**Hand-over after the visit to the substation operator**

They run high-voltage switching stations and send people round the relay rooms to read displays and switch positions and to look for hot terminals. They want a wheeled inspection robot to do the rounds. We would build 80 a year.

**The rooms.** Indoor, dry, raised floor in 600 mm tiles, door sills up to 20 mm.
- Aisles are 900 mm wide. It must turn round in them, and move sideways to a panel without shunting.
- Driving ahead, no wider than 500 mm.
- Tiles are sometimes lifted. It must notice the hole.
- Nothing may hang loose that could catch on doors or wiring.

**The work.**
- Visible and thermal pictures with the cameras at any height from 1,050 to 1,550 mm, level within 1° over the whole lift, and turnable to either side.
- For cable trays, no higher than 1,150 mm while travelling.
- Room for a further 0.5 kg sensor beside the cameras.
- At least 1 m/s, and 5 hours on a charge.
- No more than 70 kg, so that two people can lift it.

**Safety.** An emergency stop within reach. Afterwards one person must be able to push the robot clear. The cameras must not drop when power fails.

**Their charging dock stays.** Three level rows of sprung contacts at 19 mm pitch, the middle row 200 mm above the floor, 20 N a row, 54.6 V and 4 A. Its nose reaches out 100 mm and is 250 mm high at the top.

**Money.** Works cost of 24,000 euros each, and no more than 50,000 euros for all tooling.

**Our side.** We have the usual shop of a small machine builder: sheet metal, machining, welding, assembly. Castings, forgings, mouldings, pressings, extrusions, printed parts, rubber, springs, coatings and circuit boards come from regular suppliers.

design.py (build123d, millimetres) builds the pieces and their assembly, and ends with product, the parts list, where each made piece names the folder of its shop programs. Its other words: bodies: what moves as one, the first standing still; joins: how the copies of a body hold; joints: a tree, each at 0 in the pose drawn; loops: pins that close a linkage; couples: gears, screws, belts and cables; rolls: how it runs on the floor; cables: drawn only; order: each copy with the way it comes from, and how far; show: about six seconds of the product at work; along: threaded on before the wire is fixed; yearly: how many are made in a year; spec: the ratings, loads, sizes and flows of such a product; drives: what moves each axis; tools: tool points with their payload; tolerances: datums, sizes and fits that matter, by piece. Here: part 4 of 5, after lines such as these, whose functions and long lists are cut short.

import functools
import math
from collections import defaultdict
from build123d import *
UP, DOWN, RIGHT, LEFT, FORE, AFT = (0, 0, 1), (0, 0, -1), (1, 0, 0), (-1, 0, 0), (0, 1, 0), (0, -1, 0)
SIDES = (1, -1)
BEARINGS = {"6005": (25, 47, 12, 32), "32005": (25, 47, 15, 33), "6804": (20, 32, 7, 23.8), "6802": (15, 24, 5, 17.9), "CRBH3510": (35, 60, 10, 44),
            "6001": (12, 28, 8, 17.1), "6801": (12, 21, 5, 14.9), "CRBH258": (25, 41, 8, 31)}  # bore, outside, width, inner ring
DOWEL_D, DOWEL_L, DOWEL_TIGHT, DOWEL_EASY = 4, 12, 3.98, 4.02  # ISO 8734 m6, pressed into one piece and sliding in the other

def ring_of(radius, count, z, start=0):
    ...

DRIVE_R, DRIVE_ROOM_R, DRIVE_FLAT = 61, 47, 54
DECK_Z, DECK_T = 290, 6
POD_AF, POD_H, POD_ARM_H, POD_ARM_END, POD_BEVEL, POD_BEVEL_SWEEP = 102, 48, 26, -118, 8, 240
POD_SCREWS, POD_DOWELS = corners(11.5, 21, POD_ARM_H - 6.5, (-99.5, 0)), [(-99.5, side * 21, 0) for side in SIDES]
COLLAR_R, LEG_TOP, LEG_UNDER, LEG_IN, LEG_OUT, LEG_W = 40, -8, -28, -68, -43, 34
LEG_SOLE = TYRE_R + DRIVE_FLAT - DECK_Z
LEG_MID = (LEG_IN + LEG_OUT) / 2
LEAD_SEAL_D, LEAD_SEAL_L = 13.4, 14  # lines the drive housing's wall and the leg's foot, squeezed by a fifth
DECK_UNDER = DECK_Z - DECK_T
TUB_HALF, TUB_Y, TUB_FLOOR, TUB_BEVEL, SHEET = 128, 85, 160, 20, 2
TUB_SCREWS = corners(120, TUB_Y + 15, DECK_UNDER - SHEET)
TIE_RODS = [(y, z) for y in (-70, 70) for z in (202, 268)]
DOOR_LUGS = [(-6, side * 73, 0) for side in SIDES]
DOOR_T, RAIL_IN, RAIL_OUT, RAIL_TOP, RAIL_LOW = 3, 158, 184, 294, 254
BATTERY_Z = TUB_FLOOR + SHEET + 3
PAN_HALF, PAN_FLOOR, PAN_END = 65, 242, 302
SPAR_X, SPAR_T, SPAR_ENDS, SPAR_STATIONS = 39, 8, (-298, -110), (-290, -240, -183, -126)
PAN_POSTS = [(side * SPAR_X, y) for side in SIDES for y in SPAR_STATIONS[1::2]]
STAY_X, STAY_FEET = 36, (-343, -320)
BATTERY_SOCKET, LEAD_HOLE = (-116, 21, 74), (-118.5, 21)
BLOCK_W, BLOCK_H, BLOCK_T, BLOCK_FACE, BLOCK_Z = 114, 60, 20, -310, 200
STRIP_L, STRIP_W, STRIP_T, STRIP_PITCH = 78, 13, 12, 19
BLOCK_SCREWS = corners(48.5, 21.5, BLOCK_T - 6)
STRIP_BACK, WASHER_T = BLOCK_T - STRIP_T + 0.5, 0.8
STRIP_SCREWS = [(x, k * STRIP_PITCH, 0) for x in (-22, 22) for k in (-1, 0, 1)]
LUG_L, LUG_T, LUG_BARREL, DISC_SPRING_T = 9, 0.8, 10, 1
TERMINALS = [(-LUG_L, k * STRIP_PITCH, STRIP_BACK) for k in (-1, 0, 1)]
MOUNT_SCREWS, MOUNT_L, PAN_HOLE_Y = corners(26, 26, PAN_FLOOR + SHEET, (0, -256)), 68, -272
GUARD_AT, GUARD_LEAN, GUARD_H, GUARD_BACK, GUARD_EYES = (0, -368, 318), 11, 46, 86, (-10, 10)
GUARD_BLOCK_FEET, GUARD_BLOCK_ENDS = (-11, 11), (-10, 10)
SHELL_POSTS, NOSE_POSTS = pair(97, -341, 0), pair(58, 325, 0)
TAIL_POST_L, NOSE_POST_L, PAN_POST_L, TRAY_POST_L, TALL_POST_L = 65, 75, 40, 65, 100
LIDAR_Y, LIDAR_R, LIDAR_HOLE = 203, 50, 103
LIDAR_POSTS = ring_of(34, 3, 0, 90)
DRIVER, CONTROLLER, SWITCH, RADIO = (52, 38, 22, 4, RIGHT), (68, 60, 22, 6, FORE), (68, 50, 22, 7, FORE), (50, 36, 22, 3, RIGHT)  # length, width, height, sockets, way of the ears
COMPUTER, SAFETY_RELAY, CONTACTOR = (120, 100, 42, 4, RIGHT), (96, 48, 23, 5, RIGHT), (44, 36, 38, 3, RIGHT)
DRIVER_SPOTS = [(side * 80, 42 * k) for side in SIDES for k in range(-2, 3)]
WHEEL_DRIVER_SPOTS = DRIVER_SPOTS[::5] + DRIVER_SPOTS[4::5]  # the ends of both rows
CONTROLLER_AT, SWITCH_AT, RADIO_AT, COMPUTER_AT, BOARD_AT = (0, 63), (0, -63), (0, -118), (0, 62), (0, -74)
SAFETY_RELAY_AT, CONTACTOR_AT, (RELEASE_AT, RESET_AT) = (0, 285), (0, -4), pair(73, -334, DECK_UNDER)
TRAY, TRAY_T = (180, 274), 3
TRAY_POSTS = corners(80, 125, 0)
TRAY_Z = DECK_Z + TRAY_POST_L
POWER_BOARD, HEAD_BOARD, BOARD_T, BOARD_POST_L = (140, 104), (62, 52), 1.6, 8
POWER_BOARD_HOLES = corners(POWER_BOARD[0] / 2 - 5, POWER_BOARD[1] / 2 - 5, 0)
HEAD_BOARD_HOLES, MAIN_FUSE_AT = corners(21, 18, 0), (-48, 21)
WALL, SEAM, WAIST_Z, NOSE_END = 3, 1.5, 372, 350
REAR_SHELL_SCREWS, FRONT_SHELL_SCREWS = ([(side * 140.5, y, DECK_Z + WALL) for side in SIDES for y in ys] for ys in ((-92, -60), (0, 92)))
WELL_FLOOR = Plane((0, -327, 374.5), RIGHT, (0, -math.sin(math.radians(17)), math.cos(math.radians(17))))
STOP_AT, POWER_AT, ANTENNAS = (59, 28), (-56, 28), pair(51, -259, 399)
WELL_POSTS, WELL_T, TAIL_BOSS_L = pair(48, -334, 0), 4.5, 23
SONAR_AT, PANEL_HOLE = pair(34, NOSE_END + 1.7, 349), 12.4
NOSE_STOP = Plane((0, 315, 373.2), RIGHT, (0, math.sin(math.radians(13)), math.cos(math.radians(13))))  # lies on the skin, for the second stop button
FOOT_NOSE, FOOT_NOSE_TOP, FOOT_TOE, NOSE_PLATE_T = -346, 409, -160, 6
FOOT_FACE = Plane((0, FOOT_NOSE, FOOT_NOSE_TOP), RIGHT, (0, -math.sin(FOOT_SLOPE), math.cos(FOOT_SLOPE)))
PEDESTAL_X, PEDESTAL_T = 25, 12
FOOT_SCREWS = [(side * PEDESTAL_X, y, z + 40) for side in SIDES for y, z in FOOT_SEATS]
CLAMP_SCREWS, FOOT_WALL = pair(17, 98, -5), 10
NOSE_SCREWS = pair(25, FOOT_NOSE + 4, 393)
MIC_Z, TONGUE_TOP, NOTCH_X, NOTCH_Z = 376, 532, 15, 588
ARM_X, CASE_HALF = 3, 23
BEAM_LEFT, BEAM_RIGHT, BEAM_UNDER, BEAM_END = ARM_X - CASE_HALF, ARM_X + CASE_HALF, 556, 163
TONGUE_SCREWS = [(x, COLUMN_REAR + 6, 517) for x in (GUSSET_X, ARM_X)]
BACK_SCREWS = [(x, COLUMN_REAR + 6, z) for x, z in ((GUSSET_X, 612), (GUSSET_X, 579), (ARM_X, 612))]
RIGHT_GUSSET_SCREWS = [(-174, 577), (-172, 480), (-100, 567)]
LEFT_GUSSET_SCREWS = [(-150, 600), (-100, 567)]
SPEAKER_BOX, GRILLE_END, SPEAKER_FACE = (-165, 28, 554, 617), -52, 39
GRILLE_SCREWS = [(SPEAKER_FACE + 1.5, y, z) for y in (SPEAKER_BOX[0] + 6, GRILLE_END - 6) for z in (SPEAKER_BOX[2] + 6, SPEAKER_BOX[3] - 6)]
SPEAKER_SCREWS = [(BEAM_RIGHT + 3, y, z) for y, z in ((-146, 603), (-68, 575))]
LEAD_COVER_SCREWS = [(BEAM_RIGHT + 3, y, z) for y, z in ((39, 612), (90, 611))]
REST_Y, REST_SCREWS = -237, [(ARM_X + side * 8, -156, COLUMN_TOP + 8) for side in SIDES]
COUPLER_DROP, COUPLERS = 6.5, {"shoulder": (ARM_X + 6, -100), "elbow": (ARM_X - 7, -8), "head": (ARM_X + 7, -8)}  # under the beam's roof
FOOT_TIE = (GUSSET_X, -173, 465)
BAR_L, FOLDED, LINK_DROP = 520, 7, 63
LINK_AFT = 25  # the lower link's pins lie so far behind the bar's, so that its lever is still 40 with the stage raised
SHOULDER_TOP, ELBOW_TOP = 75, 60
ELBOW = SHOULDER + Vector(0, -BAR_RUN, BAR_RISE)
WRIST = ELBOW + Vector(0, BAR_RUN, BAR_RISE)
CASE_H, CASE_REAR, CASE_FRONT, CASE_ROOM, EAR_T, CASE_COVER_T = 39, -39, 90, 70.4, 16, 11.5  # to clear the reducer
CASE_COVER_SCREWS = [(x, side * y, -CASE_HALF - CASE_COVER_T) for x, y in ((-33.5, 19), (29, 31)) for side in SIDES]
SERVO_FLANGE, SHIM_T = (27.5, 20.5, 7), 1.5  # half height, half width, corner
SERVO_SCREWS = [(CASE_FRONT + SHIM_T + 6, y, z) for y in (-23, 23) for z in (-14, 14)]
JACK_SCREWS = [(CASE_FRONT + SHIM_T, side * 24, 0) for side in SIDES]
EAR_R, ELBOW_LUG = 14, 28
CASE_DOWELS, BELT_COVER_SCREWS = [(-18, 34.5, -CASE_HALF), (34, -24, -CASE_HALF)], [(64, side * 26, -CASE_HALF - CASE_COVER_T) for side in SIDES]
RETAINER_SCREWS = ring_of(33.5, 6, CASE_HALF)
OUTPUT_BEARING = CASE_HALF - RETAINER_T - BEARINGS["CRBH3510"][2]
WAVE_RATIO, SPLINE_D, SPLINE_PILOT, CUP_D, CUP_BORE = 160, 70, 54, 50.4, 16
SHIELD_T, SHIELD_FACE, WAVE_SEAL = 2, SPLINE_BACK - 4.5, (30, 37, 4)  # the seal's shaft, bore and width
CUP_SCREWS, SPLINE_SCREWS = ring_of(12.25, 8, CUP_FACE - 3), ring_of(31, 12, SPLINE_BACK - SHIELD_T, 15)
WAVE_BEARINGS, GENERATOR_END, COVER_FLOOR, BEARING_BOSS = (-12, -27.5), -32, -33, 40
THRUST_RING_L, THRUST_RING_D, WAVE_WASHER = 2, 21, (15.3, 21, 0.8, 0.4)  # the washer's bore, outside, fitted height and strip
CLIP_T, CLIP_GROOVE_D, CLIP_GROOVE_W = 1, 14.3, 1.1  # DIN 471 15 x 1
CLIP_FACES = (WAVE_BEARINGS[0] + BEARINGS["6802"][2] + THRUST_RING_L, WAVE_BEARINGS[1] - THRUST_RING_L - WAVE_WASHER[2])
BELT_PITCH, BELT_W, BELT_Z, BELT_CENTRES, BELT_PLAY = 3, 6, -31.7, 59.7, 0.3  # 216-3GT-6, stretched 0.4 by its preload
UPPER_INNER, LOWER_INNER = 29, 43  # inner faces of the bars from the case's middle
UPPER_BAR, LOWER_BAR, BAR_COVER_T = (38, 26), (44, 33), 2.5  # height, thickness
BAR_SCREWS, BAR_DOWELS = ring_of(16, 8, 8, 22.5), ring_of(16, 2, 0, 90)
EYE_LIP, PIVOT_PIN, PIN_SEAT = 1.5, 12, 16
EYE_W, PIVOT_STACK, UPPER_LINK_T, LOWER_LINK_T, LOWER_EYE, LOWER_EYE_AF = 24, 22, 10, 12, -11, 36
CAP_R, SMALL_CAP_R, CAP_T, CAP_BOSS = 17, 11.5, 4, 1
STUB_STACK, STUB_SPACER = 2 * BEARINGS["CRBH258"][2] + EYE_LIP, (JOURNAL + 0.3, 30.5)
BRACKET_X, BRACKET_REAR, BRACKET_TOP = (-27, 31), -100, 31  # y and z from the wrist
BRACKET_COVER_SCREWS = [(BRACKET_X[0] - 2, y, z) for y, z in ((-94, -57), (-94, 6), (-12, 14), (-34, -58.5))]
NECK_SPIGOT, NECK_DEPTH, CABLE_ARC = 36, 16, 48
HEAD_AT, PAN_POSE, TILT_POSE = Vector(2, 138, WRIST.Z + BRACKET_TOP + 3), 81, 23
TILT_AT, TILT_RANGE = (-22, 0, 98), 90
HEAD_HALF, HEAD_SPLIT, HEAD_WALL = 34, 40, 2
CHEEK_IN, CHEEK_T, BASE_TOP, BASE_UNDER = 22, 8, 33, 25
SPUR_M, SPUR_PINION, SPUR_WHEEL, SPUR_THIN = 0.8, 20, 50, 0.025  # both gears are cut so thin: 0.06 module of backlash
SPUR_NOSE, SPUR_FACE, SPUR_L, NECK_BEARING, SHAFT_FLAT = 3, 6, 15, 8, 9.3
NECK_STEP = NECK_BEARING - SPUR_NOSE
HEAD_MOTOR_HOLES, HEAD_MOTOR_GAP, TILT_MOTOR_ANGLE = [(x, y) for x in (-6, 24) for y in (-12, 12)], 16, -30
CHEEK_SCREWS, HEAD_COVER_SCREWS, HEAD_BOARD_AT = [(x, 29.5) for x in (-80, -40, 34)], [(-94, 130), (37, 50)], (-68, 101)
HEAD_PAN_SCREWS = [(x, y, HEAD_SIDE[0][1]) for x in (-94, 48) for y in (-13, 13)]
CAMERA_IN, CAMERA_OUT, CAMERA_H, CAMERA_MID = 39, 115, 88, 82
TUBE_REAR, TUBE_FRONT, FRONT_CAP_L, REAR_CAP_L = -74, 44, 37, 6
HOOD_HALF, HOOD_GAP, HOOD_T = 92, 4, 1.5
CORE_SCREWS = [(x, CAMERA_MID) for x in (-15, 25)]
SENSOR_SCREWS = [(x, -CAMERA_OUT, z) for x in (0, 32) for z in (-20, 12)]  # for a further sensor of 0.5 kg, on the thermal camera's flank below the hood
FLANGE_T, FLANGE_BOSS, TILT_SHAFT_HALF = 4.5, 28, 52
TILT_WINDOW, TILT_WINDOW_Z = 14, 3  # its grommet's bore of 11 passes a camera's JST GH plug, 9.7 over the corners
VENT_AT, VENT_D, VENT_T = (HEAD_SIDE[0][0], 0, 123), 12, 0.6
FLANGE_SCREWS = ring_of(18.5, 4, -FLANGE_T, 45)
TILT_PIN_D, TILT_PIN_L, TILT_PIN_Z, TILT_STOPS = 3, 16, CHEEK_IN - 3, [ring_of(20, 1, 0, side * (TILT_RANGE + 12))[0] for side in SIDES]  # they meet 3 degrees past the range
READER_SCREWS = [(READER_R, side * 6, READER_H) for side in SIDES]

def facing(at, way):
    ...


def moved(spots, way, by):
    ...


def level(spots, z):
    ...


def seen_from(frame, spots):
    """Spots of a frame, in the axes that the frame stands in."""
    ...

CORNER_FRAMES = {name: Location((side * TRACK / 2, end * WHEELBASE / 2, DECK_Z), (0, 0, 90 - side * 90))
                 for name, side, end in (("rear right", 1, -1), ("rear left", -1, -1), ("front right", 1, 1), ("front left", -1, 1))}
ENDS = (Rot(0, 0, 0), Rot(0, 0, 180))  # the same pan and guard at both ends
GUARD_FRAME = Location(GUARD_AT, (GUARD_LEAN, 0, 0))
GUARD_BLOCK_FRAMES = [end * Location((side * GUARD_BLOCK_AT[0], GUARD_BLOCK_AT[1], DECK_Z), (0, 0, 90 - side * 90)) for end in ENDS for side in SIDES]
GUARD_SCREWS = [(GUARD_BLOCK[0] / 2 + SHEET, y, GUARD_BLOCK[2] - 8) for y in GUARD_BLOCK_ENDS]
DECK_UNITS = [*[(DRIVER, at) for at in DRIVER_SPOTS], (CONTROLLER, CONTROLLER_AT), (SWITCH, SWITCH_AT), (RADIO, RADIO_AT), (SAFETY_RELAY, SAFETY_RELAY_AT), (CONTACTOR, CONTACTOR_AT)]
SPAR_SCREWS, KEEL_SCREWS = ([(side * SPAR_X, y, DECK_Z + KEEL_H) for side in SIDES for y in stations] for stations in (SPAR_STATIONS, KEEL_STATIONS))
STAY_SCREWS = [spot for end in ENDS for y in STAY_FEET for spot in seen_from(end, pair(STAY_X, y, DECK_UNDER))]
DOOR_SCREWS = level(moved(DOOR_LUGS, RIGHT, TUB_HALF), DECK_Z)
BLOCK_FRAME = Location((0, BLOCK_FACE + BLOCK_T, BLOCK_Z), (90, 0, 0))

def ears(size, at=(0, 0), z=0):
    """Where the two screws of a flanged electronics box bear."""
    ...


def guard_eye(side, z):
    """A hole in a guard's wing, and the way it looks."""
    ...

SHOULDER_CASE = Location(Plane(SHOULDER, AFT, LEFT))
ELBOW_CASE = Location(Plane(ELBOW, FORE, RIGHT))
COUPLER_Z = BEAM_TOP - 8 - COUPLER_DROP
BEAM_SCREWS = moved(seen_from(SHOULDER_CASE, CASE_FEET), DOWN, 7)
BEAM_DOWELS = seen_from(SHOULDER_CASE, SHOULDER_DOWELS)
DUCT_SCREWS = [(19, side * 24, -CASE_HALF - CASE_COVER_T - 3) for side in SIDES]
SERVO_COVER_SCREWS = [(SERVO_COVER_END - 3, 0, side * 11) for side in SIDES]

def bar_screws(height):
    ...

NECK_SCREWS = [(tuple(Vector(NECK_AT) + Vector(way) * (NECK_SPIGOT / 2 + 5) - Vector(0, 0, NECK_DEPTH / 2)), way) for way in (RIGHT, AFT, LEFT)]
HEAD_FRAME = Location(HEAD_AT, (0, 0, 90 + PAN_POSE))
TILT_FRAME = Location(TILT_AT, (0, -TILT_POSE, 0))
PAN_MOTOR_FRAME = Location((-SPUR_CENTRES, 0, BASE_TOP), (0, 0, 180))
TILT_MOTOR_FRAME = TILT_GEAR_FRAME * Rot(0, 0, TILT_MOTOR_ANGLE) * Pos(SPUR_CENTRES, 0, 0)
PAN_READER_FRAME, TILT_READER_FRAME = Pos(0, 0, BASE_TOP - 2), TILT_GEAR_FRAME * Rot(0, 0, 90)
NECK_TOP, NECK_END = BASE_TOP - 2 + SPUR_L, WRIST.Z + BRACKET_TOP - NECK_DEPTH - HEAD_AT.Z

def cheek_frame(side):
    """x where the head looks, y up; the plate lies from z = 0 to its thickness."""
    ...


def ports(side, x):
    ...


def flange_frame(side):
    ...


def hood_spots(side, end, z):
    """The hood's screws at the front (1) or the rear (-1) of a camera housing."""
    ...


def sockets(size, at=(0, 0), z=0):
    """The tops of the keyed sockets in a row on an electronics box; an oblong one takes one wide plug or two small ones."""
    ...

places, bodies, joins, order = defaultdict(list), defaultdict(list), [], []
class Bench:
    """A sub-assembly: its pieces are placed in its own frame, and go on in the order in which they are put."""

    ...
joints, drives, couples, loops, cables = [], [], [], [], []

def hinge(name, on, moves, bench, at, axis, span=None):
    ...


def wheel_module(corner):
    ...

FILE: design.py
def chassis(robot):
    deck, under = robot.put("Deck", Pos(0, 0, DECK_Z)), Pos(0, 0, DECK_UNDER)
    robot.put("Grommet 20x6", Pos(*LEAD_HOLE, DECK_Z), UP, press=deck)
    for frame in CORNER_FRAMES.values():
        robot.each("Clinch nut M6", level(seen_from(frame, POD_SCREWS), DECK_UNDER), DOWN, press=deck)
        robot.dowels(seen_from(frame, POD_DOWELS), UP, deck)
    for side in SIDES:
        robot.put("Keel", Location(Plane((side * SPAR_X, 0, DECK_Z), FORE, RIGHT)), UP)
    robot.each("Screw M4x40", KEEL_SCREWS, UP)
    for side in SIDES:
        robot.put("Spar", Location(Plane((side * SPAR_X, 0, DECK_UNDER), FORE, RIGHT)), DOWN)
    robot.each("Screw M4x50", SPAR_SCREWS, UP)
    robot.each("Release button", [RELEASE_AT], DOWN)
    robot.each("Reset button", [RESET_AT], DOWN)
    robot.each("Nut M19", level([RELEASE_AT, RESET_AT], DECK_Z), UP)
    for side in SIDES:
        robot.put("Pedestal", Pos(side * PEDESTAL_X, 0, 0), UP)
        for end in ENDS:
            robot.put("Guard stay", end * Location(Plane((side * STAY_X, 0, DECK_Z), FORE, RIGHT)), UP)
    robot.each("Screw M6x20", level(FOOT_SCREWS, DECK_UNDER), DOWN)
    robot.each("Screw M4x12", STAY_SCREWS, DOWN)
    for frame in GUARD_BLOCK_FRAMES:
        robot.put("Guard block", frame, UP)
        robot.each("Screw M5x16", seen_from(frame, [(0, y, -DECK_T) for y in GUARD_BLOCK_FEET]), DOWN)
    for end, way in zip(ENDS, (AFT, FORE)):
        guard = Bench("rear guard" if way == AFT else "front guard", end * GUARD_FRAME)
        sheet = guard.put("Guard")
        for side in SIDES:
            spots, out = guard_eye(side, GUARD_EYES[0])
            guard.each("Range sensor", spots, tuple(-v for v in out), turn=out, glue=sheet)
        robot.fit(guard, way)
    for frame in GUARD_BLOCK_FRAMES:
        robot.each("Button screw M5x12", seen_from(frame, GUARD_SCREWS), RIGHT if frame.position.X > 0 else LEFT)
    robot.put("Battery tub", under, DOWN)
    robot.each("Button screw M5x8", TUB_SCREWS, DOWN)
    for corner, frame in CORNER_FRAMES.items():
        robot.fit(wheel_module(corner))
        robot.steps[-1]["path"] = [[0, 0, DOWEL_L / 2 + 1], [math.copysign(200, frame.position.X), 0, 0]]
        robot.each("Screw M6x30", seen_from(frame, POD_SCREWS), UP)

    feet = level(LIDAR_POSTS, 0)
    lidar = Bench("lidar", Pos(0, LIDAR_Y, DECK_Z + TALL_POST_L))
    lidar.unit([(piece, Location(), "chassis") for piece in ("Lidar base", "Lidar window", "Lidar cap")])
    lidar.each(f"Post M4x{TALL_POST_L}", feet, DOWN)
    robot.fit(lidar, UP)
    robot.each("Screw M4x12", level(moved(feet, FORE, LIDAR_Y), DECK_UNDER), DOWN)

    charger = Bench("charging block", BLOCK_FRAME)
    charger.put("Charging block")
    for k in (-1, 0, 1):
        charger.put("Charging strip", Pos(0, k * STRIP_PITCH, STRIP_BACK), UP)
    charger.each("Washer M4", STRIP_SCREWS, DOWN)
    charger.each("Screw M4x14", moved(STRIP_SCREWS, DOWN, WASHER_T), DOWN)
    for spot in TERMINALS:
        charger.put("Cable lug", Pos(*spot), DOWN)
    charger.each("Spring washer M4", moved(TERMINALS, DOWN, LUG_T), DOWN)
    charger.each("Terminal screw", moved(TERMINALS, DOWN, LUG_T + DISC_SPRING_T), DOWN)  # dry, to 1.2 N m
    for end in ENDS:
        pan = Bench("rear pan" if end is ENDS[0] else "front pan")
        sheet = pan.put("Pan", end * under)
        if end is ENDS[0]:
            pan.put("Grommet 20x2", Pos(0, PAN_HOLE_Y, PAN_FLOOR + SHEET), UP, press=sheet)
            mount = Bench("charging mount")
            body = mount.put("Charging mount", BLOCK_FRAME)
            mount.each("Insert M4", level(MOUNT_SCREWS, PAN_FLOOR), UP, press=body)
            mount.each("Insert M5", seen_from(BLOCK_FRAME, level(BLOCK_SCREWS, 0)), AFT, press=body)
            pan.fit(mount, DOWN)
            pan.each("Button screw M4x8", MOUNT_SCREWS, UP)
        else:
            robot.each(f"Post M4x{PAN_POST_L}", seen_from(end, level(PAN_POSTS, DECK_UNDER)), DOWN)
        robot.fit(pan, AFT if end is ENDS[0] else FORE)
        robot.steps[-1] = {"put": robot.steps[-1]["put"], "path": [[0, 0, -42], [0, -300 if end is ENDS[0] else 300, 0]]}
        robot.each("Button screw M4x8", seen_from(end, level(PAN_POSTS, PAN_FLOOR)), DOWN, travel=20)
    robot.fit(charger, AFT)
    robot.each("Screw M5x20", seen_from(BLOCK_FRAME, BLOCK_SCREWS), AFT)


def battery(robot):
    """The right door is screwed to the deck and stays on with the tie rods, as the pack's stop; the left one opens."""
    robot.put("Battery mat", Pos(0, 0, TUB_FLOOR + SHEET), RIGHT, travel=300, glue="Battery tub-1")
    low, high = ([(DOOR_T + by, y, z - DECK_UNDER) for y, z in TIE_RODS if (z > RAIL_LOW) == bool(by)] for by in (0, 6))
    right, left = (Bench(name, end * Pos(TUB_HALF, 0, DECK_UNDER)) for name, end in zip(("right door", "left door"), ENDS))
    right.each("Insert M4", DOOR_LUGS, UP, press=right.put("Tub door"))
    right.put("Side rail", Pos(DOOR_T, 0, 0), RIGHT)
    for y, z in TIE_RODS:
        right.put("Tie rod", Pos(-TUB_HALF, y, z - DECK_UNDER) * Rot(0, 90, 0), LEFT)
    right.each("Button screw M5x12", low, RIGHT)
    right.each("Screw M5x20", high, RIGHT)
    robot.fit(right, RIGHT, 320)
    robot.each("Button screw M4x12", DOOR_SCREWS, UP)
    robot.put("Battery", Pos(0, 0, BATTERY_Z), LEFT, travel=300)
    left.put("Tub door")
    left.put("Side rail", Pos(DOOR_T, 0, 0), RIGHT)
    robot.fit(left, LEFT)
    robot.each("Button screw M5x12", seen_from(left.frame, low), LEFT)
    robot.each("Screw M5x20", seen_from(left.frame, high), LEFT)


def electronics(robot):
    names = {DRIVER: "Servo driver", CONTROLLER: "Motion controller", SWITCH: "Ethernet switch", RADIO: "Radio", SAFETY_RELAY: "Safety relay", CONTACTOR: "Contactor"}
    for size, at in DECK_UNITS:
        robot.put("Wheel driver" if at in WHEEL_DRIVER_SPOTS else names[size], Pos(*at, DECK_Z) * ENDS[at[0] < 0], UP)
    robot.each("Screw M3x6", [spot for size, at in DECK_UNITS for spot in ears(size, at, DECK_Z)], UP)
    robot.each(f"Post M4x{TRAY_POST_L}", level(TRAY_POSTS, DECK_Z), UP)
    robot.put("Tray", Pos(0, 0, TRAY_Z), UP)
    top = TRAY_Z + TRAY_T
    robot.each("Button screw M4x8", level(TRAY_POSTS, top), UP)
    robot.put("Computer", Pos(*COMPUTER_AT, top), UP)
    robot.each("Screw M3x5", ears(COMPUTER, COMPUTER_AT, top), UP)
    spots = seen_from(Pos(*BOARD_AT, top), POWER_BOARD_HOLES)
    robot.each(f"Post M3x{BOARD_POST_L}", spots, UP)
    robot.put("Power board", Pos(*BOARD_AT, top + BOARD_POST_L), UP)
    robot.each("Button screw M3x6", moved(spots, UP, BOARD_POST_L + BOARD_T), UP)


def front_shell(robot):
    """It lifts off under the arm, before the rear shell."""
    nose = Bench("nose")
    nose.each("Sonar", SONAR_AT, FORE, glue=nose.put("Front shell"))
    nose.unit([(piece, Location(NOSE_STOP), "chassis") for piece in ("Stop button", "Stop knob")], tuple(NOSE_STOP.z_dir))
    nose.put("Nut M22", Location(NOSE_STOP) * Pos(0, 0, -WALL - 0.05) * Rot(180, 0, 0), tuple(-NOSE_STOP.z_dir))  # 0.05 for the skin's curve
    robot.fit(nose)
    robot.steps[-1]["path"] = [[0, 0, 120], [0, 450, 0]]
    robot.each("Button screw M4x12", level(NOSE_POSTS, DECK_Z + NOSE_POST_L + WALL), UP)
    robot.each("Button screw M3x8", FRONT_SHELL_SCREWS, UP)


def rear_shell(robot):
    """With the antennas unscrewed it slides forward off the column and out under the beam, which opens the fuses, boards and drivers."""
    for posts, length in ((SHELL_POSTS, TAIL_POST_L), (WELL_POSTS, TAIL_POST_L), (NOSE_POSTS, NOSE_POST_L)):
        robot.each(f"Post M4x{length}", level(posts, DECK_Z), UP)
    well, floor = Bench("button deck"), Location(WELL_FLOOR)
    deck = well.put("Button deck")
    for at, parts, nut in ((STOP_AT, ("Stop button", "Stop knob"), "Nut M22"), (POWER_AT, ("Power button", "Power lens"), "Nut M19")):
        well.unit([(piece, floor * Pos(*at), "chassis") for piece in parts], tuple(WELL_FLOOR.z_dir))
        well.put(nut, floor * Pos(*at, -WELL_T) * Rot(180, 0, 0), tuple(-WELL_FLOOR.z_dir))
    well.each("Antenna socket", ANTENNAS, UP)
    well.each("Nut M12", moved(ANTENNAS, DOWN, 10), DOWN)
    tail = Bench("tail")
    tail.put("Well trim", way=DOWN, glue=[tail.put("Rear shell"), deck])
    tail.fit(well, DOWN)
    robot.fit(tail)
    robot.steps[-1]["path"] = [[0, 0, 2], [0, 48, 0], [0, 0, 36], [0, 80, 60], [0, 84, 0], [0, 28, 22], [0, 20, 6], [0, 560, 0]]
    robot.each("Button screw M3x8", REAR_SHELL_SCREWS, UP)
    robot.each("Screw M4x30", level(SHELL_POSTS, DECK_Z + TAIL_POST_L + TAIL_BOSS_L), UP)
    robot.each("Screw M4x16", level(WELL_POSTS, DECK_Z + TAIL_POST_L + 10), UP)
    robot.each("Antenna", ANTENNAS, UP, travel=30)


def column(robot):
    bench, face = Bench("column"), Location(FOOT_FACE)
    bench.put("Column foot")
    clamp = Bench("cable clamp", face * Pos(0, CLAMP_SCREWS[0][1], -FOOT_WALL))
    clamp.each("Insert M4", [(x, 0, -12) for x, _, _ in CLAMP_SCREWS], DOWN, press=clamp.put("Cable clamp"))
    bench.fit(clamp, tuple(-FOOT_FACE.z_dir))
    bench.each("Screw M4x16", seen_from(face, CLAMP_SCREWS), tuple(FOOT_FACE.z_dir))
    bench.put("Nose plate", way=AFT)
    bench.each("Screw M4x8", NOSE_SCREWS, AFT)
    bench.each("Microphone", [(0, FOOT_NOSE, MIC_Z)], AFT)
    bench.put("Column back", way=UP)
    bench.put("Left gusset", way=UP)
    bench.each("Screw M6x40", [FOOT_TIE], DOWN)
    bench.each("Screw M6x10", TONGUE_SCREWS[1:], AFT)
    girder = Bench("beam")
    beam = girder.put("Beam")
    girder.dowels(BEAM_DOWELS, UP, beam)
    bench.fit(girder, UP, 120)
    for name, at in COUPLERS.items():
        bench.put(f"{name.capitalize()} coupler", Pos(*at, COUPLER_Z), DOWN, glue=beam)
    bench.each("Screw M6x20", TONGUE_SCREWS[:1] + BACK_SCREWS, AFT)
    bench.each("Screw M6x16", [(BEAM_LEFT - 8, y, z) for y, z in LEFT_GUSSET_SCREWS], LEFT)
    bench.put("Right gusset", way=RIGHT)
    bench.each("Button screw M6x12", [(BEAM_RIGHT + 4, y, z) for y, z in RIGHT_GUSSET_SCREWS], RIGHT)
    box = bench.put("Speaker box", way=RIGHT)
    bench.each("Button screw M4x12", SPEAKER_SCREWS, RIGHT)
    bench.each("Insert M3", moved(GRILLE_SCREWS, LEFT, 1.5), RIGHT, press=box)
    bench.put("Speaker", Location(Plane((BEAM_RIGHT + 3, -110, 602.5), FORE, RIGHT)), RIGHT, glue=box)
    bench.put("Grille", Location(Plane.YZ.offset(SPEAKER_FACE)), RIGHT)
    bench.each("Screw M3x5", GRILLE_SCREWS, RIGHT)
    rest = bench.put("Arm rest", way=UP)
    bench.each("Screw M5x16", REST_SCREWS, UP)
    bench.each("Rest pad", [(ARM_X, REST_Y, ELBOW.Z - CASE_H - 5)], UP, turn=DOWN, glue=rest)
    robot.fit(bench, UP, 250)
    robot.each("Screw M6x55", FOOT_SCREWS, UP, travel=90)


def gear_case(name, frame, fixed, bar):
    """The shoulder or the elbow: servo, 2:1 right-angle head, 24/40 belt and 160:1 strain wave gear, 533:1 in all.
    At 60% efficiency the gear's rated 52 N m take 0.16 of the motor's 0.32 N m; the driver's current limit gives 110 N m at most at the shoulder, with 60 N of pull in the belt, and 52 at the elbow.
    The belt goes on slack, with the servo pushed home. The jack screws then draw it to 40 N a span (it sounds 430 Hz), so that no span ever goes slack,
    and the flange is screwed down on its shims. The wave generator runs on the output shaft alone, in two sealed bearings that a wave washer preloads."""
    bench, wave_body, pulley_body, title = Bench(name, frame, fixed), f"{name} wave generator", f"{name} pulley", name.capitalize()
    with_bar, beside = Rot(0, 0, FOLDED), Pos(BELT_CENTRES, 0, 0)
    case = bench.put("Gear case" if name == "elbow" else "Shoulder case")
    for x, z, way in [(0, ELBOW_LUG, UP), (-LINK_AFT, ELBOW_LUG - EAR_T, DOWN)] if name == "elbow" else [(LINK_AFT, CASE_HALF, UP)]:
        bench.each("Pivot pin", [(x, -LINK_DROP, z)], way, press=case)
    bench.dowels(CASE_DOWELS, DOWN, case)
    inner = bench.bearing("CRBH3510", Pos(0, 0, OUTPUT_BEARING), UP, fixed, bar)
    bench.put("Bearing retainer", way=UP)
    bench.each("Flush screw M3x10", RETAINER_SCREWS, UP)
    shaft = bench.put(f"{title} shaft", with_bar, UP, bar, press=inner)
    bench.dowels(seen_from(with_bar, level(BAR_DOWELS, LOWER_INNER if name == "shoulder" else UPPER_INNER)), UP, shaft, bar)
    bench.put("Gear spacer", with_bar, DOWN, bar)
    cup = bench.put("Flexspline", with_bar, DOWN, bar)
    bench.each("Screw M5x10", seen_from(with_bar, CUP_SCREWS), DOWN, bar)  # class 12.9, as the circular spline's
    bench.put("Circular spline", way=DOWN)
    bench.put("Circlip", Pos(0, 0, CLIP_FACES[0]), DOWN, bar, snap=shaft)
    bench.put("Thrust ring", Pos(0, 0, CLIP_FACES[0] - THRUST_RING_L), DOWN, bar)
    rotor = Bench(wave_body, frame, wave_body)
    generator = rotor.put("Wave generator")
    for z, way in zip(WAVE_BEARINGS, (UP, DOWN)):
        rotor.bearing("6802", Pos(0, 0, z), way, wave_body, bar, generator)
    bench.fit(rotor, DOWN)
    bench.each("Thrust ring", [(0, 0, WAVE_BEARINGS[1])], DOWN, bar)
    bench.put("Wave washer", Pos(0, 0, CLIP_FACES[1]), DOWN, bar)
    bench.put("Circlip", Pos(0, 0, CLIP_FACES[1] - CLIP_T), DOWN, bar, snap=shaft)
    shield = Bench(f"{name} shield", frame, fixed)
    shield.put("Wave seal", Pos(0, 0, SHIELD_FACE), DOWN, press=shield.put("Grease shield"))
    bench.fit(shield, DOWN)
    bench.each("Screw M3x16", SPLINE_SCREWS, DOWN)
    large = bench.put("Wave pulley", way=DOWN, body=wave_body, glue=generator)  # retaining compound on both pulleys; the flats carry the torque
    motor = Bench(f"{name} servo", frame, fixed)
    servo = motor.unit([("Arm servo", Location(), fixed), ("Arm servo shaft", beside, pulley_body)])
    small = motor.put("Servo pulley", beside, DOWN, pulley_body, glue=servo[1])
    bench.fit(motor, RIGHT)
    bench.each("Screw M4x16", SERVO_SCREWS, RIGHT)
    belt = bench.put("Belt")
    bench.steps[-1]["in_place"] = "wound"
    bench.each("Set screw M3x10", moved(JACK_SCREWS, RIGHT, 10 - SHIM_T), RIGHT)
    for side in SIDES:
        bench.put("Belt shim", Location(Plane((CASE_FRONT, 0, 0), (0, 0, -side), RIGHT)), (0, side, 0), travel=30)
    bench.put(f"{title} cover", way=DOWN)
    bench.each("Flush screw M4x20", CASE_COVER_SCREWS, DOWN)
    bench.put("Belt cover", way=DOWN)
    bench.each("Flush screw M3x20", BELT_COVER_SCREWS, DOWN)
    bench.put("Servo cover", way=RIGHT, travel=200)
    bench.each("Screw M3x20", SERVO_COVER_SCREWS, RIGHT)
    hinge(name, fixed, bar, bench, (0, 0, 0), UP, [0, (SHOULDER_TOP if name == "shoulder" else ELBOW_TOP) - FOLDED])
    hinge(wave_body, fixed, wave_body, bench, (0, 0, 0), UP)
    hinge(pulley_body, fixed, pulley_body, bench, (BELT_CENTRES, 0, 0), UP)
    couples.append({"follows": wave_body, "drive": name, "ratio": -WAVE_RATIO, "between": [generator, cup], "unit": True})
    couples.append({"follows": pulley_body, "drive": wave_body, "between": [small, large], "belt": belt})
    drives.append({"joint": name, "by": servo, "rated": 52, "peak": 110, "speed": 20, "brake": True})
    return bench


def pivot_bearings(bench, x, outer, size, eye, pin_body):
    """A pair of bearings with their sleeve and spacer in an eye."""
    low, width, kind = outer - EYE_W + EYE_LIP, BEARINGS[size][2], "Short" if size == "6001" else "Long"
    bench.bearing(size, Pos(x, 0, low), UP, bench.body, pin_body, eye)
    bench.put(f"{kind} sleeve", Pos(x, 0, low + width), UP)
    bench.put(f"{kind} spacer", Pos(x, 0, low + width), UP, pin_body)
    bench.bearing(size, Pos(x, 0, low + PIVOT_STACK - width), UP, bench.body, pin_body, eye)


def pivot_cap(bench, link, x, outer, pin_body, piece="Pivot cap"):
    at = link.frame * Pos(x, 0, outer - EYE_W + EYE_LIP + PIVOT_STACK)
    bench.put(piece, at, link.way(UP), pin_body)
    bench.each("Flush screw M5x12", seen_from(at, [(0, 0, CAP_BOSS + CAP_T)]), link.way(UP), pin_body)


def bolt_bar(bench, bar, screw):
    bench.fit(bar, bar.way(UP))
    bench.each(screw, seen_from(bar.frame, BAR_SCREWS), bar.way(UP), bar.body)


def close_bar(bench, bar, size):
    height, thick = size
    bench.put(f"{bar.name.capitalize()} cover", bar.frame * Pos(0, 0, thick), bar.way(UP), bar.body)
    bench.each("Flush screw M3x8", seen_from(bar.frame, [(x, y, thick + BAR_COVER_T) for x, y in bar_screws(height)]), bar.way(UP), bar.body)


def head_drive(bench, name, frame, gear, phase, fixed):
    """Pinion and worm gearmotor on their four posts. Their screws have 0.2 of play each way, and are tightened with the gear on its shaft and a 0.05 strip between the flanks."""
    body, into = f"{name} pinion", tuple((frame * Pos(0, 0, 1)).position - frame.position)
    motor = Bench(f"{name} motor", bench.frame * frame, "head")
    turn = Rot(0, 0, phase)
    parts = motor.unit([("Head motor", Location(), "head"), ("Head motor shaft", turn, body)])
    pinion = motor.put("Head pinion", turn * Pos(0, 0, 0.5), DOWN, body)
    motor.each("Set screw M3x4", seen_from(turn, [(6.5, 0, 12.5)]), tuple((turn * Pos(1, 0, 0)).position), body, 8)
    motor.each(f"Post M3x{HEAD_MOTOR_GAP}", level(HEAD_MOTOR_HOLES, HEAD_MOTOR_GAP), DOWN)
    bench.fit(motor, into)
    bench.each(fixed[0], seen_from(frame, level(HEAD_MOTOR_HOLES, -fixed[1])), tuple(-v for v in into))
    hinge(body, "head", body, motor, (0, 0, 0), UP)
    couples.append({"follows": body, "drive": name, "ratio": SPUR_WHEEL / SPUR_PINION * (1 if name == "pan" else -1), "between": [pinion, gear]})
    rated, speed = (2, 60) if name == "pan" else (2.5, 40)
    drives.append({"joint": name, "by": parts, "rated": rated, "peak": 3, "speed": speed, "brake": True})


def axis_encoder(bench, frame, gear, gear_body):
    """Reads the axis itself, past the play of worm and spur gears."""
    way = tuple((frame * Pos(0, 0, 1)).position - frame.position)
    bench.put("Encoder ring", frame * Pos(0, 0, SPUR_NOSE + SPUR_FACE), way, gear_body, glue=gear)
    bench.put("Encoder reader", frame, way)
    bench.each("Screw M3x20", seen_from(frame, READER_SCREWS), way)


def drag_brake(bench, face, way):
    """Keeps an axis where its encoder has stopped it, inside the play of its gears: 110 N on acetal drag 0.3 N m or more,
    and a sway of 2 m/s2 turns the head with 0.15."""
    bench.each("Drag ring", [face], way, "head")
    bench.each("Drag spring", moved([face], way, SPUR_NOSE), way, "head", turn=tuple(-v for v in way))


def meshing(gear_angle):
    """The pinion's turn, where the gear's first tooth stands at that angle from the line toward the pinion."""
    return (180 / SPUR_PINION - gear_angle * SPUR_WHEEL / SPUR_PINION) % (360 / SPUR_PINION)

def camera(side):
    kind = "Zoom" if side > 0 else "Thermal"
    bench, flange = Bench(f"{kind.lower()} camera", HEAD_FRAME * TILT_FRAME, "cameras"), flange_frame(side)
    bench.put(f"{kind} tube")
    bench.put("Tilt flange", flange, (0, -side, 0))
    bench.each("Flush screw M3x8", seen_from(flange, FLANGE_SCREWS), (0, -side, 0))
    bench.put(f"{kind} camera", Pos(0, side * CAMERA_MID, 0), RIGHT)
    bench.each("Button screw M3x8", [(x, side * y, -CAMERA_H / 2) for x, y in CORE_SCREWS], DOWN)
    cap, face = bench.put(f"{kind} cap", way=RIGHT), TUBE_FRONT + FRONT_CAP_L
    bench.each("Insert M3", hood_spots(side, 1, CAMERA_H / 2), UP, press=cap)
    bench.each("Screw M3x40", ports(side, face - 4), RIGHT)
    bench.each(f"{kind} window", [(face - 2.5, side * CAMERA_MID, 0)], RIGHT, glue=cap)
    if side < 0:  # they close the further sensor's threads until it is fitted
        bench.each("Set screw M3x4", SENSOR_SCREWS, AFT)
    return bench


def close_camera(head, side):
    """Set screw, rear cap and hood of a camera that sits on the tilt shaft."""
    kind, top = "Zoom" if side > 0 else "Thermal", CAMERA_H / 2
    bench, back = (Bench(f"{kind.lower()} back", HEAD_FRAME * TILT_FRAME, "cameras") for _ in range(2))
    bench.each("Set screw M3x4", [(-SHAFT_FLAT - 4, side * (TILT_SHAFT_HALF - 4), 0)], LEFT)
    back.each("Insert M3", hood_spots(side, -1, top - 3), UP, press=back.put(f"{kind} back"))
    bench.fit(back, LEFT)
    bench.each("Spacer 3x4", hood_spots(side, 1, top) + hood_spots(side, -1, top), UP)
    bench.put("Hood", Rot(0, 0, 90 - side * 90), UP)
    for end, screw in ((1, "Screw M3x10"), (-1, "Screw M3x12")):
        bench.each(screw, hood_spots(side, end, top + HOOD_GAP + HOOD_T), UP)
    head.steps += bench.steps


def head():
    bench = Bench("head", HEAD_FRAME, "head")
    base = bench.put("Head base")
    rings = [bench.bearing("6804", Pos(0, 0, BASE_TOP - 9), DOWN, "head", "head bracket", base)]
    bench.put("Neck sleeve", Pos(0, 0, NECK_BEARING + 7), DOWN)
    bench.put("Neck spacer", Pos(0, 0, NECK_BEARING + 7), DOWN, "head bracket")
    rings.append(bench.bearing("6804", Pos(0, 0, NECK_BEARING), DOWN, "head", "head bracket", base))
    neck = Bench("neck", Pos(HEAD_AT), "head bracket")
    stem = neck.put("Neck", press=rings)
    drag_brake(neck, (0, 0, NECK_STEP), UP)
    ring = neck.unit([("Slip ring", Pos(0, 0, NECK_TOP), "head bracket"), ("Slip ring rotor", Pos(0, 0, NECK_TOP), "head")], UP)
    joins.append([ring[0], stem, "glue"])
    neck.put("Neck socket", Pos(0, 0, NECK_END), DOWN, glue=stem)
    bench.fit(neck, DOWN)
    pan_gear = bench.put("Head gear", Pos(0, 0, BASE_TOP - 2) * Rot(0, 0, 180 - PAN_POSE), UP, "head bracket")
    toward_flat = ring_of(1, 1, 0, 180 - PAN_POSE)[0]
    bench.each("Set screw M3x4", moved([(0, 0, NECK_TOP - 3)], toward_flat, SHAFT_FLAT + 4), toward_flat, "head bracket")
    axis_encoder(bench, PAN_READER_FRAME, pan_gear, "head bracket")
    head_drive(bench, "pan", PAN_MOTOR_FRAME, pan_gear, meshing(-PAN_POSE), ("Screw M3x12", 5))

    shaft = Bench("tilt shaft", HEAD_FRAME * TILT_FRAME * Location(Plane((0, 0, 0), RIGHT, AFT)), "cameras")
    spindle = shaft.put("Tilt shaft")
    tilt_gear = shaft.put("Head gear", Pos(0, 0, -CHEEK_IN) * Rot(0, 0, 180), DOWN)
    shaft.each("Set screw M3x4", [(-SHAFT_FLAT - 4, 0, SPUR_L - 3 - CHEEK_IN)], LEFT)
    drag_brake(shaft, (0, 0, SPUR_NOSE - CHEEK_IN), DOWN)
    for side in SIDES:
        cheek = Bench("left cheek" if side > 0 else "right cheek", HEAD_FRAME, "head")
        inward, plate = (0, -side, 0), cheek.put(cheek.name.capitalize(), cheek_frame(side))
        seat = facing((TILT_AT[0], side * CHEEK_IN, TILT_AT[2]), (0, side, 0))
        joins.append([cheek.bearing("6804", seat, inward, "head", "cameras", plate), spindle, "press"])
        if side > 0:
            cheek.fit(shaft, inward)
            axis_encoder(cheek, TILT_READER_FRAME, tilt_gear, "cameras")
            ahead = tuple((TILT_FRAME * Pos(1, 0, 0)).position - TILT_FRAME.position)
            cheek.each("Tilt pin", seen_from(TILT_FRAME, [(6, -TILT_PIN_Z, 0)]), ahead, "cameras", press=spindle)
            cheek.each("Grommet 14x6", seen_from(TILT_FRAME, [(-11.5, -TILT_WINDOW_Z, 0)]), tuple(-v for v in ahead), "cameras", press=spindle)
            head_drive(cheek, "tilt", TILT_MOTOR_FRAME, tilt_gear, meshing(180 + TILT_POSE - TILT_MOTOR_ANGLE), ("Button screw M3x14", CHEEK_T))
        else:
            cheek.each("Tilt pin", [(TILT_AT[0] + x, -CHEEK_IN - CHEEK_T, TILT_AT[2] + z) for x, z, _ in TILT_STOPS], inward, press=plate)
            board = Location(Plane((HEAD_BOARD_AT[0], -CHEEK_IN, HEAD_BOARD_AT[1]), RIGHT, FORE))
            cheek.each(f"Post M3x{BOARD_POST_L}", seen_from(board, HEAD_BOARD_HOLES), inward)
            cheek.put("Head board", board * Pos(0, 0, BOARD_POST_L), inward)
            cheek.each("Button screw M3x6", seen_from(board, level(HEAD_BOARD_HOLES, BOARD_POST_L + BOARD_T)), inward)
        bench.fit(cheek, (0, side, 0))
        bench.each("Button screw M3x14", [(x, side * (CHEEK_IN + CHEEK_T), z) for x, z in CHEEK_SCREWS], (0, side, 0))
    bench.put("Head pan", way=DOWN)
    bench.each("Button screw M3x8", HEAD_PAN_SCREWS, DOWN)
    for side in SIDES:  # each camera's lead goes through the tilt shaft and onto the board while the head lies open
        bench.fit(camera(side), (0, side, 0))
        close_camera(bench, side)
    bench.each("Vent", moved([VENT_AT], RIGHT, VENT_T), LEFT, glue=bench.put("Head cover", way=UP))
    for side in SIDES:  # with the cameras tilted up, all four screws lie clear of them
        bench.each("Flush screw M3x10", [(x, side * HEAD_HALF, z) for x, z in HEAD_COVER_SCREWS], (0, side, 0))
    bench.put("Neck ring", way=DOWN, body="head bracket")
    hinge("pan", "head bracket", "head", bench, (0, 0, 0), UP)
    hinge("tilt", "head", "cameras", bench, TILT_AT, AFT, [-TILT_RANGE - TILT_POSE, TILT_RANGE - TILT_POSE])
    return bench


LOWER_BAR_FRAME = SHOULDER_CASE * Rot(0, 0, FOLDED) * Pos(0, 0, LOWER_INNER)
UPPER_BAR_FRAME = ELBOW_CASE * Rot(0, 0, FOLDED) * Pos(0, 0, UPPER_INNER)
WRIST_FRAME = Pos(0, WRIST.Y, WRIST.Z)


def lower_stage(bench):
    """Fully raised under a folded upper stage, the link pulls 0.65 kN, its worst bearing takes about half its static rating, and the head pitches 0.4 degrees."""
    shoulder = gear_case("shoulder", SHOULDER_CASE, "chassis", "lower bar")
    shoulder.put("Shoulder duct", way=DOWN)
    shoulder.each("Button screw M3x8", DUCT_SCREWS, DOWN)
    bench.fit(shoulder)
    link = Bench("lower link", SHOULDER_CASE * Pos(LINK_AFT, -LINK_DROP, CASE_HALF + 1) * Rot(0, 0, FOLDED), "lower link")
    eyes, ends = link.put("Lower link"), ((0, EYE_W, "chassis"), (BAR_L, LOWER_EYE, "elbow case"))
    for x, outer, body in ends:
        pivot_bearings(link, x, outer, "6001", eyes, body)
    bench.fit(link, LEFT)
    pivot_cap(bench, link, *ends[0])
    bar = Bench("lower bar", LOWER_BAR_FRAME, "lower bar")
    eye = bar.put("Lower bar")
    width = BEARINGS["CRBH258"][2]
    bar.bearing("CRBH258", Pos(BAR_L, 0, 0), DOWN, "lower bar", "elbow case", eye)
    bar.put("Stub spacer", Pos(BAR_L, 0, width), UP, "elbow case")
    bar.bearing("CRBH258", Pos(BAR_L, 0, width + EYE_LIP), UP, "lower bar", "elbow case", eye)
    bolt_bar(bench, bar, "Screw M4x14")
    bench.fit(gear_case("elbow", ELBOW_CASE, "elbow case", "upper bar"), RIGHT)
    bench.put("Locknut", bar.frame * Pos(BAR_L, 0, STUB_STACK), LEFT, "elbow case")
    pivot_cap(bench, link, *ends[1])
    close_bar(bench, bar, LOWER_BAR)
    hinge("elbow level", "lower bar", "elbow case", bar, (BAR_L, 0, 0), UP, [FOLDED - SHOULDER_TOP, 0])
    hinge("lower link", "chassis", "lower link", link, (0, 0, 0), UP, [0, SHOULDER_TOP - FOLDED])
    loops.append({"between": ["lower link", "elbow case"], "at": link.point((BAR_L, 0, 0)), "axis": link.way(UP)})


def upper_stage(bench):
    bar = Bench("upper bar", UPPER_BAR_FRAME, "upper bar")
    eye = bar.put("Upper bar")
    bar.put("Grommet 12x4", Pos(BAR_L - CABLE_ARC, 0, 4), UP, press=eye)
    pivot_bearings(bar, BAR_L, EYE_W, "6001", eye, "head bracket")
    bolt_bar(bench, bar, "Screw M4x12")
    link = Bench("upper link", Pos(0, 0, -LINK_DROP) * UPPER_BAR_FRAME, "upper link")
    eyes = link.put("Upper link")
    for x, body in ((0, "elbow case"), (BAR_L, "head bracket")):
        pivot_bearings(link, x, EYE_W, "6801", eyes, body)
    bench.fit(link, RIGHT)
    pivot_cap(bench, link, 0, EYE_W, "elbow case")
    bracket = Bench("head bracket", WRIST_FRAME, "head bracket")
    bracket.each("Pivot pin", [(BRACKET_X[1], 0, 0), (BRACKET_X[1], 0, -LINK_DROP)], RIGHT, press=bracket.put("Head bracket"))
    bench.fit(bracket, LEFT)
    pivot_cap(bench, bar, BAR_L, EYE_W, "head bracket")
    pivot_cap(bench, link, BAR_L, EYE_W, "head bracket", "Small cap")
    close_bar(bench, bar, UPPER_BAR)
    hinge("head level", "upper bar", "head bracket", bar, (BAR_L, 0, 0), UP, [FOLDED - ELBOW_TOP, 0])
    hinge("upper link", "elbow case", "upper link", link, (0, 0, 0), UP, [0, ELBOW_TOP - FOLDED])
    loops.append({"between": ["upper link", "head bracket"], "at": link.point((BAR_L, 0, 0)), "axis": link.way(UP)})


def arm(robot):
    """It is built and wired lying on the bench, and bolted to the beam as one; the head goes on last."""
    bench, wrist = Bench("arm"), Bench("wrist", WRIST_FRAME, "head bracket")
    lower_stage(bench)
    upper_stage(bench)
    robot.fit(bench, UP)
    robot.each("Screw M6x16", BEAM_SCREWS, DOWN)
    robot.put("Lead cover", way=RIGHT)
    robot.each("Button screw M3x8", LEAD_COVER_SCREWS, RIGHT)
    wrist.fit(head(), UP)
    for spot, way in NECK_SCREWS:
        wrist.each("Screw M5x14", [spot], way)
    wrist.put("Bracket cover", way=LEFT)
    wrist.each("Button screw M3x8", BRACKET_COVER_SCREWS, LEFT)
    robot.steps += wrist.steps


robot = Bench("robot")
for stage in (chassis, electronics, column, arm, battery, rear_shell, front_shell):
    stage(robot)
order.extend(robot.steps)



# Rails, all from the battery (48 V, 15 Ah, 30 A) through the power board's 30 A fuse:
#   48 V drives: through the DC contactor, then two chains of five drivers, each behind a 15 A fuse
#   48 V logic, 2.4 of 5 A, behind the power button: the three converters, and the drivers' logic and brake supply in the bus cable
#   24 V, 1.2 of 1.7 A: safety relay, contactor coil, and the head board through the safety relay, the arm and the slip ring
#   12 V, 2.2 of 3.3 A: computer 20 W, motion controller 2, speaker 2, sensors, microphone and lamp 2.5
#   12 V from a second converter, 1.2 of 1.7 A: lidar 8 W, radio 4, switch 2
#   54.6 V, 4 A in from the charging strips. The battery's BMS switches the charge, and reports charge, current and temperature to the motion controller on CAN.
# Each wheel, steering, shoulder and elbow motor has its own 10 A driver and one hybrid lead with a keyed round plug, 10 across:
#   wheels 6 mm (3 x 0.5 mm2 for 7 A peak, 6 x 0.08 for encoder and brake); steering and arm 5 mm (3 x 0.34 for 4 A peak, 4 x 0.08 for two-wire encoder and brake).
#   One bus cable a side runs from the motion controller through all five drivers: CAN, both safe-torque-off channels and the logic supply.
#   The arm's drivers halt at 50 N at the head against a tray or lintel: 25 N m over what the pose needs when folded, 6.7 at the shoulder near the top.
#   The elbow's current limit is 52 N m in every pose; the shoulder's falls to 20 with the lower stage raised.
# Stop: the buttons at the tail and on the nose each have one contact in either channel of the safety relay, which detects shorts between them. It tells the controller at once to halt and
#   close the brakes; 0.5 s later it drops the contactor, the head, whose worms hold it, and safe-torque-off, which also cuts the arm's brake outputs.
# Reset: the blue button under the tail's left side has its own lead to the safety relay. After a stop, and at power-up, the relay closes when this button
#   is let go, and only if the contactor's mirror contact shows it open.
# Release: the button under the tail's right side has its own lead to the four wheel drivers, and to no other. While it is held after a stop it lifts the wheels'
#   brakes with the controller's 12 V; their bridges are off, so the robot is pushed freely. The arm stays braked, and moves only under power after a reset.
#   With a flat battery the charging strips feed the logic.
# The head lead is 5.5 mm: 2 x 0.34 mm2 and five FEP pairs of 0.08 for CAN and two Ethernet links. It and the elbow's lead are threaded on the bench with their
#   contacts crimped on, and then get their plug shells. The arm unplugs at three couplers in the beam, and the head at the socket in its neck.
#   No coupler mates with another: the head's is 12 across with 12 ways, the motors' are 10 across with 8 ways, and keyed differently.
# The pan and tilt motors and the encoders of these axes hang on the head board, the cameras on its 12 V outlets and Ethernet.
# Lidar and radio take Ethernet and 12 V from the switch; speaker and microphone hang on the computer, the sonars and range sensors on the motion controller.
#   The range sensors look out of both guards, from 11 degrees above level to 33 below: they see low obstacles, and a missing floor tile from 0.5 m on.

POWER_PLUGS = {"battery": (-50, 41), "left drives": (-30, 43), "right drives": (-3, 43), "computer": (14, 43), "switch": (30, 43), "controller": (48, 43), "contactor": (-28, 12),
               "power button": (-48, -44), "charger": (-24, -44), "head": (20, -45), "zoom": (13, -35), "thermal": (27, -35), "safety relay": (48, -44)}
HEAD_PLUGS = {"slip ring": (0, 21.5), "pan": (-26.5, 0), "tilt": (26.5, 0), "zoom": (-8, -21.5), "thermal": (8, -21.5)}
PLUG_H, BEND = 8, 3.1
WORLD = Location()


def cable(d, *runs, finish="black rubber"):
    """Runs of (body, frame, corners); each corner is bent to three diameters."""
    spots = [(body, Vector(spot)) for body, frame, points in runs for spot in seen_from(frame, points)]
    ways = [(b - a).normalized() for (_, a), (_, b) in zip(spots, spots[1:])]
    through = [(*spots[0], ways[0])]
    for (body, spot), before, after in zip(spots[1:], ways, ways[1:]):
        reach = BEND * d * math.tan(math.radians(before.get_angle(after)) / 2)
        through += [(body, spot - before * reach, before), (body, spot + after * reach, after)] if reach > 1 else [(body, spot, after)]
    through.append((*spots[-1], ways[-1]))
    cables.append({"d": d, "finish": finish, "through": [[body, [round(v, 2) for v in spot], [round(v, 4) for v in way]] for body, spot, way in through]})


def fixed(*points):
    return "chassis", WORLD, points


def rise(spot, z):
    """Straight up from a socket."""
    return [spot, (spot[0], spot[1], z)]


def drop(spot, z):
    return rise(spot, z)[::-1]


def plug(name):
    return (BOARD_AT[0] + POWER_PLUGS[name][0], BOARD_AT[1] + POWER_PLUGS[name][1], TRAY_Z + TRAY_T + BOARD_POST_L + BOARD_T + PLUG_H)


def twin(socket, end):
    """The front (1) or rear (-1) half of an oblong socket."""
    return moved([socket], FORE, 4 * end)[0]


def driver(side, row):
    """Its sockets: supply in, supply out (on a wheel's driver: release in and out), bus in and out, motor."""
    return sockets(DRIVER, DRIVER_SPOTS[(side < 0) * 5 + row + 2], DECK_Z)[::side]


SWITCH_PORTS, CONTROLLER_PORTS, RADIO_PORTS = (sockets(size, at, DECK_Z) for size, at in ((SWITCH, SWITCH_AT), (CONTROLLER, CONTROLLER_AT), (RADIO, RADIO_AT)))
SAFETY_PORTS, CONTACTOR_PORTS = sockets(SAFETY_RELAY, SAFETY_RELAY_AT, DECK_Z), sockets(CONTACTOR, CONTACTOR_AT, DECK_Z)
COMPUTER_PORTS = sockets(COMPUTER, COMPUTER_AT, TRAY_Z + TRAY_T)
LOOM_Z, ARCH_Z, HIGH_Z = TRAY_Z - 12, TRAY_Z + 42, TRAY_Z + 64  # under the tray, over the power board, over the computer


def supply_cables():
    for side, finish in ((1, "black rubber"), (-1, "red rubber")):
        (x, y, z), over = moved([BATTERY_SOCKET], FORE, 3.6 * side)[0], ARCH_Z + 7
        cable(4.5, fixed(*rise((x, y, BATTERY_Z + z), 314), (-76, y, over), *drop(moved([plug("battery")], FORE, 3.6 * side)[0], over)), finish=finish)
        cable(4.5, fixed(*rise(moved([plug("contactor")], RIGHT, 3.6 * side)[0], over), *drop(CONTACTOR_PORTS[side > 0], over)), finish="red rubber")
    x, y, z = moved([BATTERY_SOCKET], LEFT, 5.5)[0]
    cable(2.5, fixed(*rise((x, y, BATTERY_Z + z), 314), (-104, y, LOOM_Z + 7), *drop(twin(CONTROLLER_PORTS[0], -1), LOOM_Z + 7)), finish="violet rubber")
    for k in (-1, 0, 1):
        x, z = plug("charger")[0] + 4 * k, BLOCK_Z + k * STRIP_PITCH
        cable(3, fixed((0, BLOCK_FACE + BLOCK_T - STRIP_BACK + LUG_BARREL, z), (4 * k, PAN_HOLE_Y, z), (4 * k, PAN_HOLE_Y, 302), (4 * k, -165, 302), (x, -150, ARCH_Z), *drop((x, *plug("charger")[1:]), ARCH_Z)))
    x = plug("power button")[0]
    cable(3, ("chassis", Location(WELL_FLOOR), [(*POWER_AT, -32), (*POWER_AT, -46)]), fixed((1.1 * x, -160, 338), (x, -148, ARCH_Z), *drop(plug("power button"), ARCH_Z)))
    cable(3, fixed(*rise(plug("computer"), HIGH_Z), *drop(COMPUTER_PORTS[1], HIGH_Z)))
    for name, port in (("switch", SWITCH_PORTS[5]), ("controller", twin(CONTROLLER_PORTS[5], -1))):
        x = plug(name)[0]
        cable(3, fixed(*rise(plug(name), ARCH_Z), (x, -5, ARCH_Z), (x, -5, LOOM_Z), *drop(port, LOOM_Z)))
    for side, name in ((1, "right drives"), (-1, "left drives")):
        cable(5, fixed(*rise(plug(name), ARCH_Z), *drop(driver(side, 0)[0], ARCH_Z)), finish="red rubber")
        for end in SIDES:
            for row in (0, end):
                cable(4.5, fixed(*rise(twin(driver(side, row)[1], end), LOOM_Z - 8), *drop(driver(side, row + end)[0], LOOM_Z - 8)), finish="red rubber")


def past_the_lidar(x):
    """Forward under the tray, and between the lidar's posts."""
    return [(x, 120, LOOM_Z), (x, 250, LOOM_Z)]


def safety_cables():
    for side in SIDES:
        cable(4, fixed(*rise(twin(CONTROLLER_PORTS[5 * (side > 0)], 1), LOOM_Z), *drop(twin(driver(side, 2)[2], 1), LOOM_Z)), finish="violet rubber")
        for row in range(-2, 2):
            cable(4, fixed(*rise(twin(driver(side, row + 1)[2], -1), LOOM_Z - 8), *drop(twin(driver(side, row)[2], 1), LOOM_Z - 8)), finish="violet rubber")
    yellow = functools.partial(cable, 3, finish="yellow rubber")
    yellow(("chassis", Location(WELL_FLOOR), [(*STOP_AT, -32), (*STOP_AT, -46)]), fixed((52, -160, LOOM_Z - 4), (52, 100, LOOM_Z - 4), (44, 170, LOOM_Z), *drop(twin(SAFETY_PORTS[4], -1), LOOM_Z)))
    yellow(("chassis", Location(NOSE_STOP), [(0, 0, -32), (0, 0, -46)]), fixed(*drop(twin(SAFETY_PORTS[4], 1), 331)))
    yellow(fixed(*rise(plug("safety relay"), ARCH_Z + 7), (54, -5, ARCH_Z + 7), (54, -5, LOOM_Z), *past_the_lidar(21), *drop(SAFETY_PORTS[3], LOOM_Z)))
    yellow(fixed(*rise(CONTACTOR_PORTS[2], LOOM_Z + 5), *past_the_lidar(-9), *drop(SAFETY_PORTS[2], LOOM_Z)))
    yellow(fixed(*rise(twin(CONTROLLER_PORTS[1], 1), LOOM_Z), *past_the_lidar(-21), *drop(SAFETY_PORTS[1], LOOM_Z)))
    yellow(fixed(*rise(moved([RELEASE_AT], UP, 32)[0], 331), (47, -300, 331), (47, 20, 333), *drop(twin(CONTROLLER_PORTS[4], -1), 333)))
    releases = [driver(side, row)[1] for side, row in ((1, -2), (1, 2), (-1, 2), (-1, -2))]
    yellow(fixed(*rise(moved([RELEASE_AT], UP, 32)[0], 335), (56, -300, 335), (56, -120, 335), *drop(twin(releases[0], -1), 335)))
    for here, there, (out, into) in zip(releases, releases[1:], ((1, -1), (1, 1), (-1, 1))):
        yellow(fixed(*rise(twin(here, out), LOOM_Z + 5), *drop(twin(there, into), LOOM_Z + 5)))
    yellow(fixed(*rise(moved([RESET_AT], UP, 32)[0], 331), (-56, -300, 331), (-52, -160, LOOM_Z - 4), (-52, 100, LOOM_Z - 4), (-44, 170, LOOM_Z), *drop(SAFETY_PORTS[0], LOOM_Z)))
    for end, way, port in zip(ENDS, (-1, 1), (twin(CONTROLLER_PORTS[1], -1), twin(CONTROLLER_PORTS[4], 1))):
        left, right = (seen_from(end * GUARD_FRAME, [moved(*guard_eye(side, GUARD_EYES[0]), -by)[0] for by in (12, 22)]) for side in (-1, 1))
        cable(2, fixed(*right, *level([right[1], left[1]], 331), *left[::-1]))
        cable(2, fixed(*left, *seen_from(end, [(-88, -320, 322), (-47, -280, 332), (-47, -110, 332)]), *drop(port, 332)))


def signal_cables():
    cable(3, fixed(*rise(SWITCH_PORTS[6], LOOM_Z + 6), (39, -5, LOOM_Z + 6), (39, -5, HIGH_Z), *drop(COMPUTER_PORTS[3], HIGH_Z)), finish="blue rubber")
    cable(3, fixed(*rise(SWITCH_PORTS[4], LOOM_Z), *drop(twin(CONTROLLER_PORTS[3], -1), LOOM_Z)), finish="blue rubber")
    cable(3, fixed(*rise(SWITCH_PORTS[3], LOOM_Z), *drop(RADIO_PORTS[1], LOOM_Z)), finish="blue rubber")
    cable(4, fixed(*rise(SWITCH_PORTS[2], LOOM_Z + 5), (-10, 0, LOOM_Z + 5), *drop((0, LIDAR_Y, DECK_Z + TALL_POST_L), LOOM_Z + 5)), finish="blue rubber")
    for (x, y, z), port in zip(ANTENNAS, RADIO_PORTS[::-2]):
        cable(2.5, fixed((x, y, z - 16), (x, y, 345), (x, -190, 345), *drop(port, LOOM_Z)))
    for (x, y, z), port in zip(SONAR_AT, CONTROLLER_PORTS[3:1:-1]):
        cable(2.5, fixed((x, y - 22, z), (x, y - 45, z), *past_the_lidar(x / 2)[::-1], *drop(twin(port, 1), LOOM_Z)))
    cable(6, fixed((-7, FOOT_NOSE - 8, MIC_Z - 20), (-2, FOOT_NOSE - 8, 335), (-6, FOOT_NOSE - 2, 311), (-11, -290, 311), (-11, -200, 311), (-30, -158, 311), (-30, -148, HIGH_Z + 8),
                   *drop(COMPUTER_PORTS[0], HIGH_Z + 8)), finish="#58c020 rubber")


def corner_cables(corner):
    frame, leg = CORNER_FRAMES[corner], f"{corner} leg"
    side, end = (1 if v > 0 else -1 for v in tuple(frame.position)[:2])
    for d, row, x, lane in ((6, 2, 93, -3), (5, 1, 102, 3)):
        y = lane * side * end
        lead = fixed(*rise(driver(side, end * row)[3], LOOM_Z + lane), (side * x, end * 132, LOOM_Z + lane), (side * (58 - lane), end * 185, 332))
        inlet = [(-110 - lane, y, 36), (-72, y, 17.2), (-38, y, 17.2)]
        if row == 1:
            cable(d, lead, ("chassis", frame, [*inlet, (-38, y, POD_H + 38), (-22, y, POD_H + 38)]))
        else:
            cable(d, lead, ("chassis", frame, [*inlet, (-37, y, POD_H + 60), (1, 0, POD_H + 60)]),
                  (leg, frame, [(1, 0, LEG_UNDER + 5), (LEG_MID - 2, 0, LEG_TOP - 4), (LEG_MID, 0, LEG_SOLE + LEAD_SEAL_L), (LEG_MID, 0, LEG_SOLE - DRIVE_FLAT + 31)]))
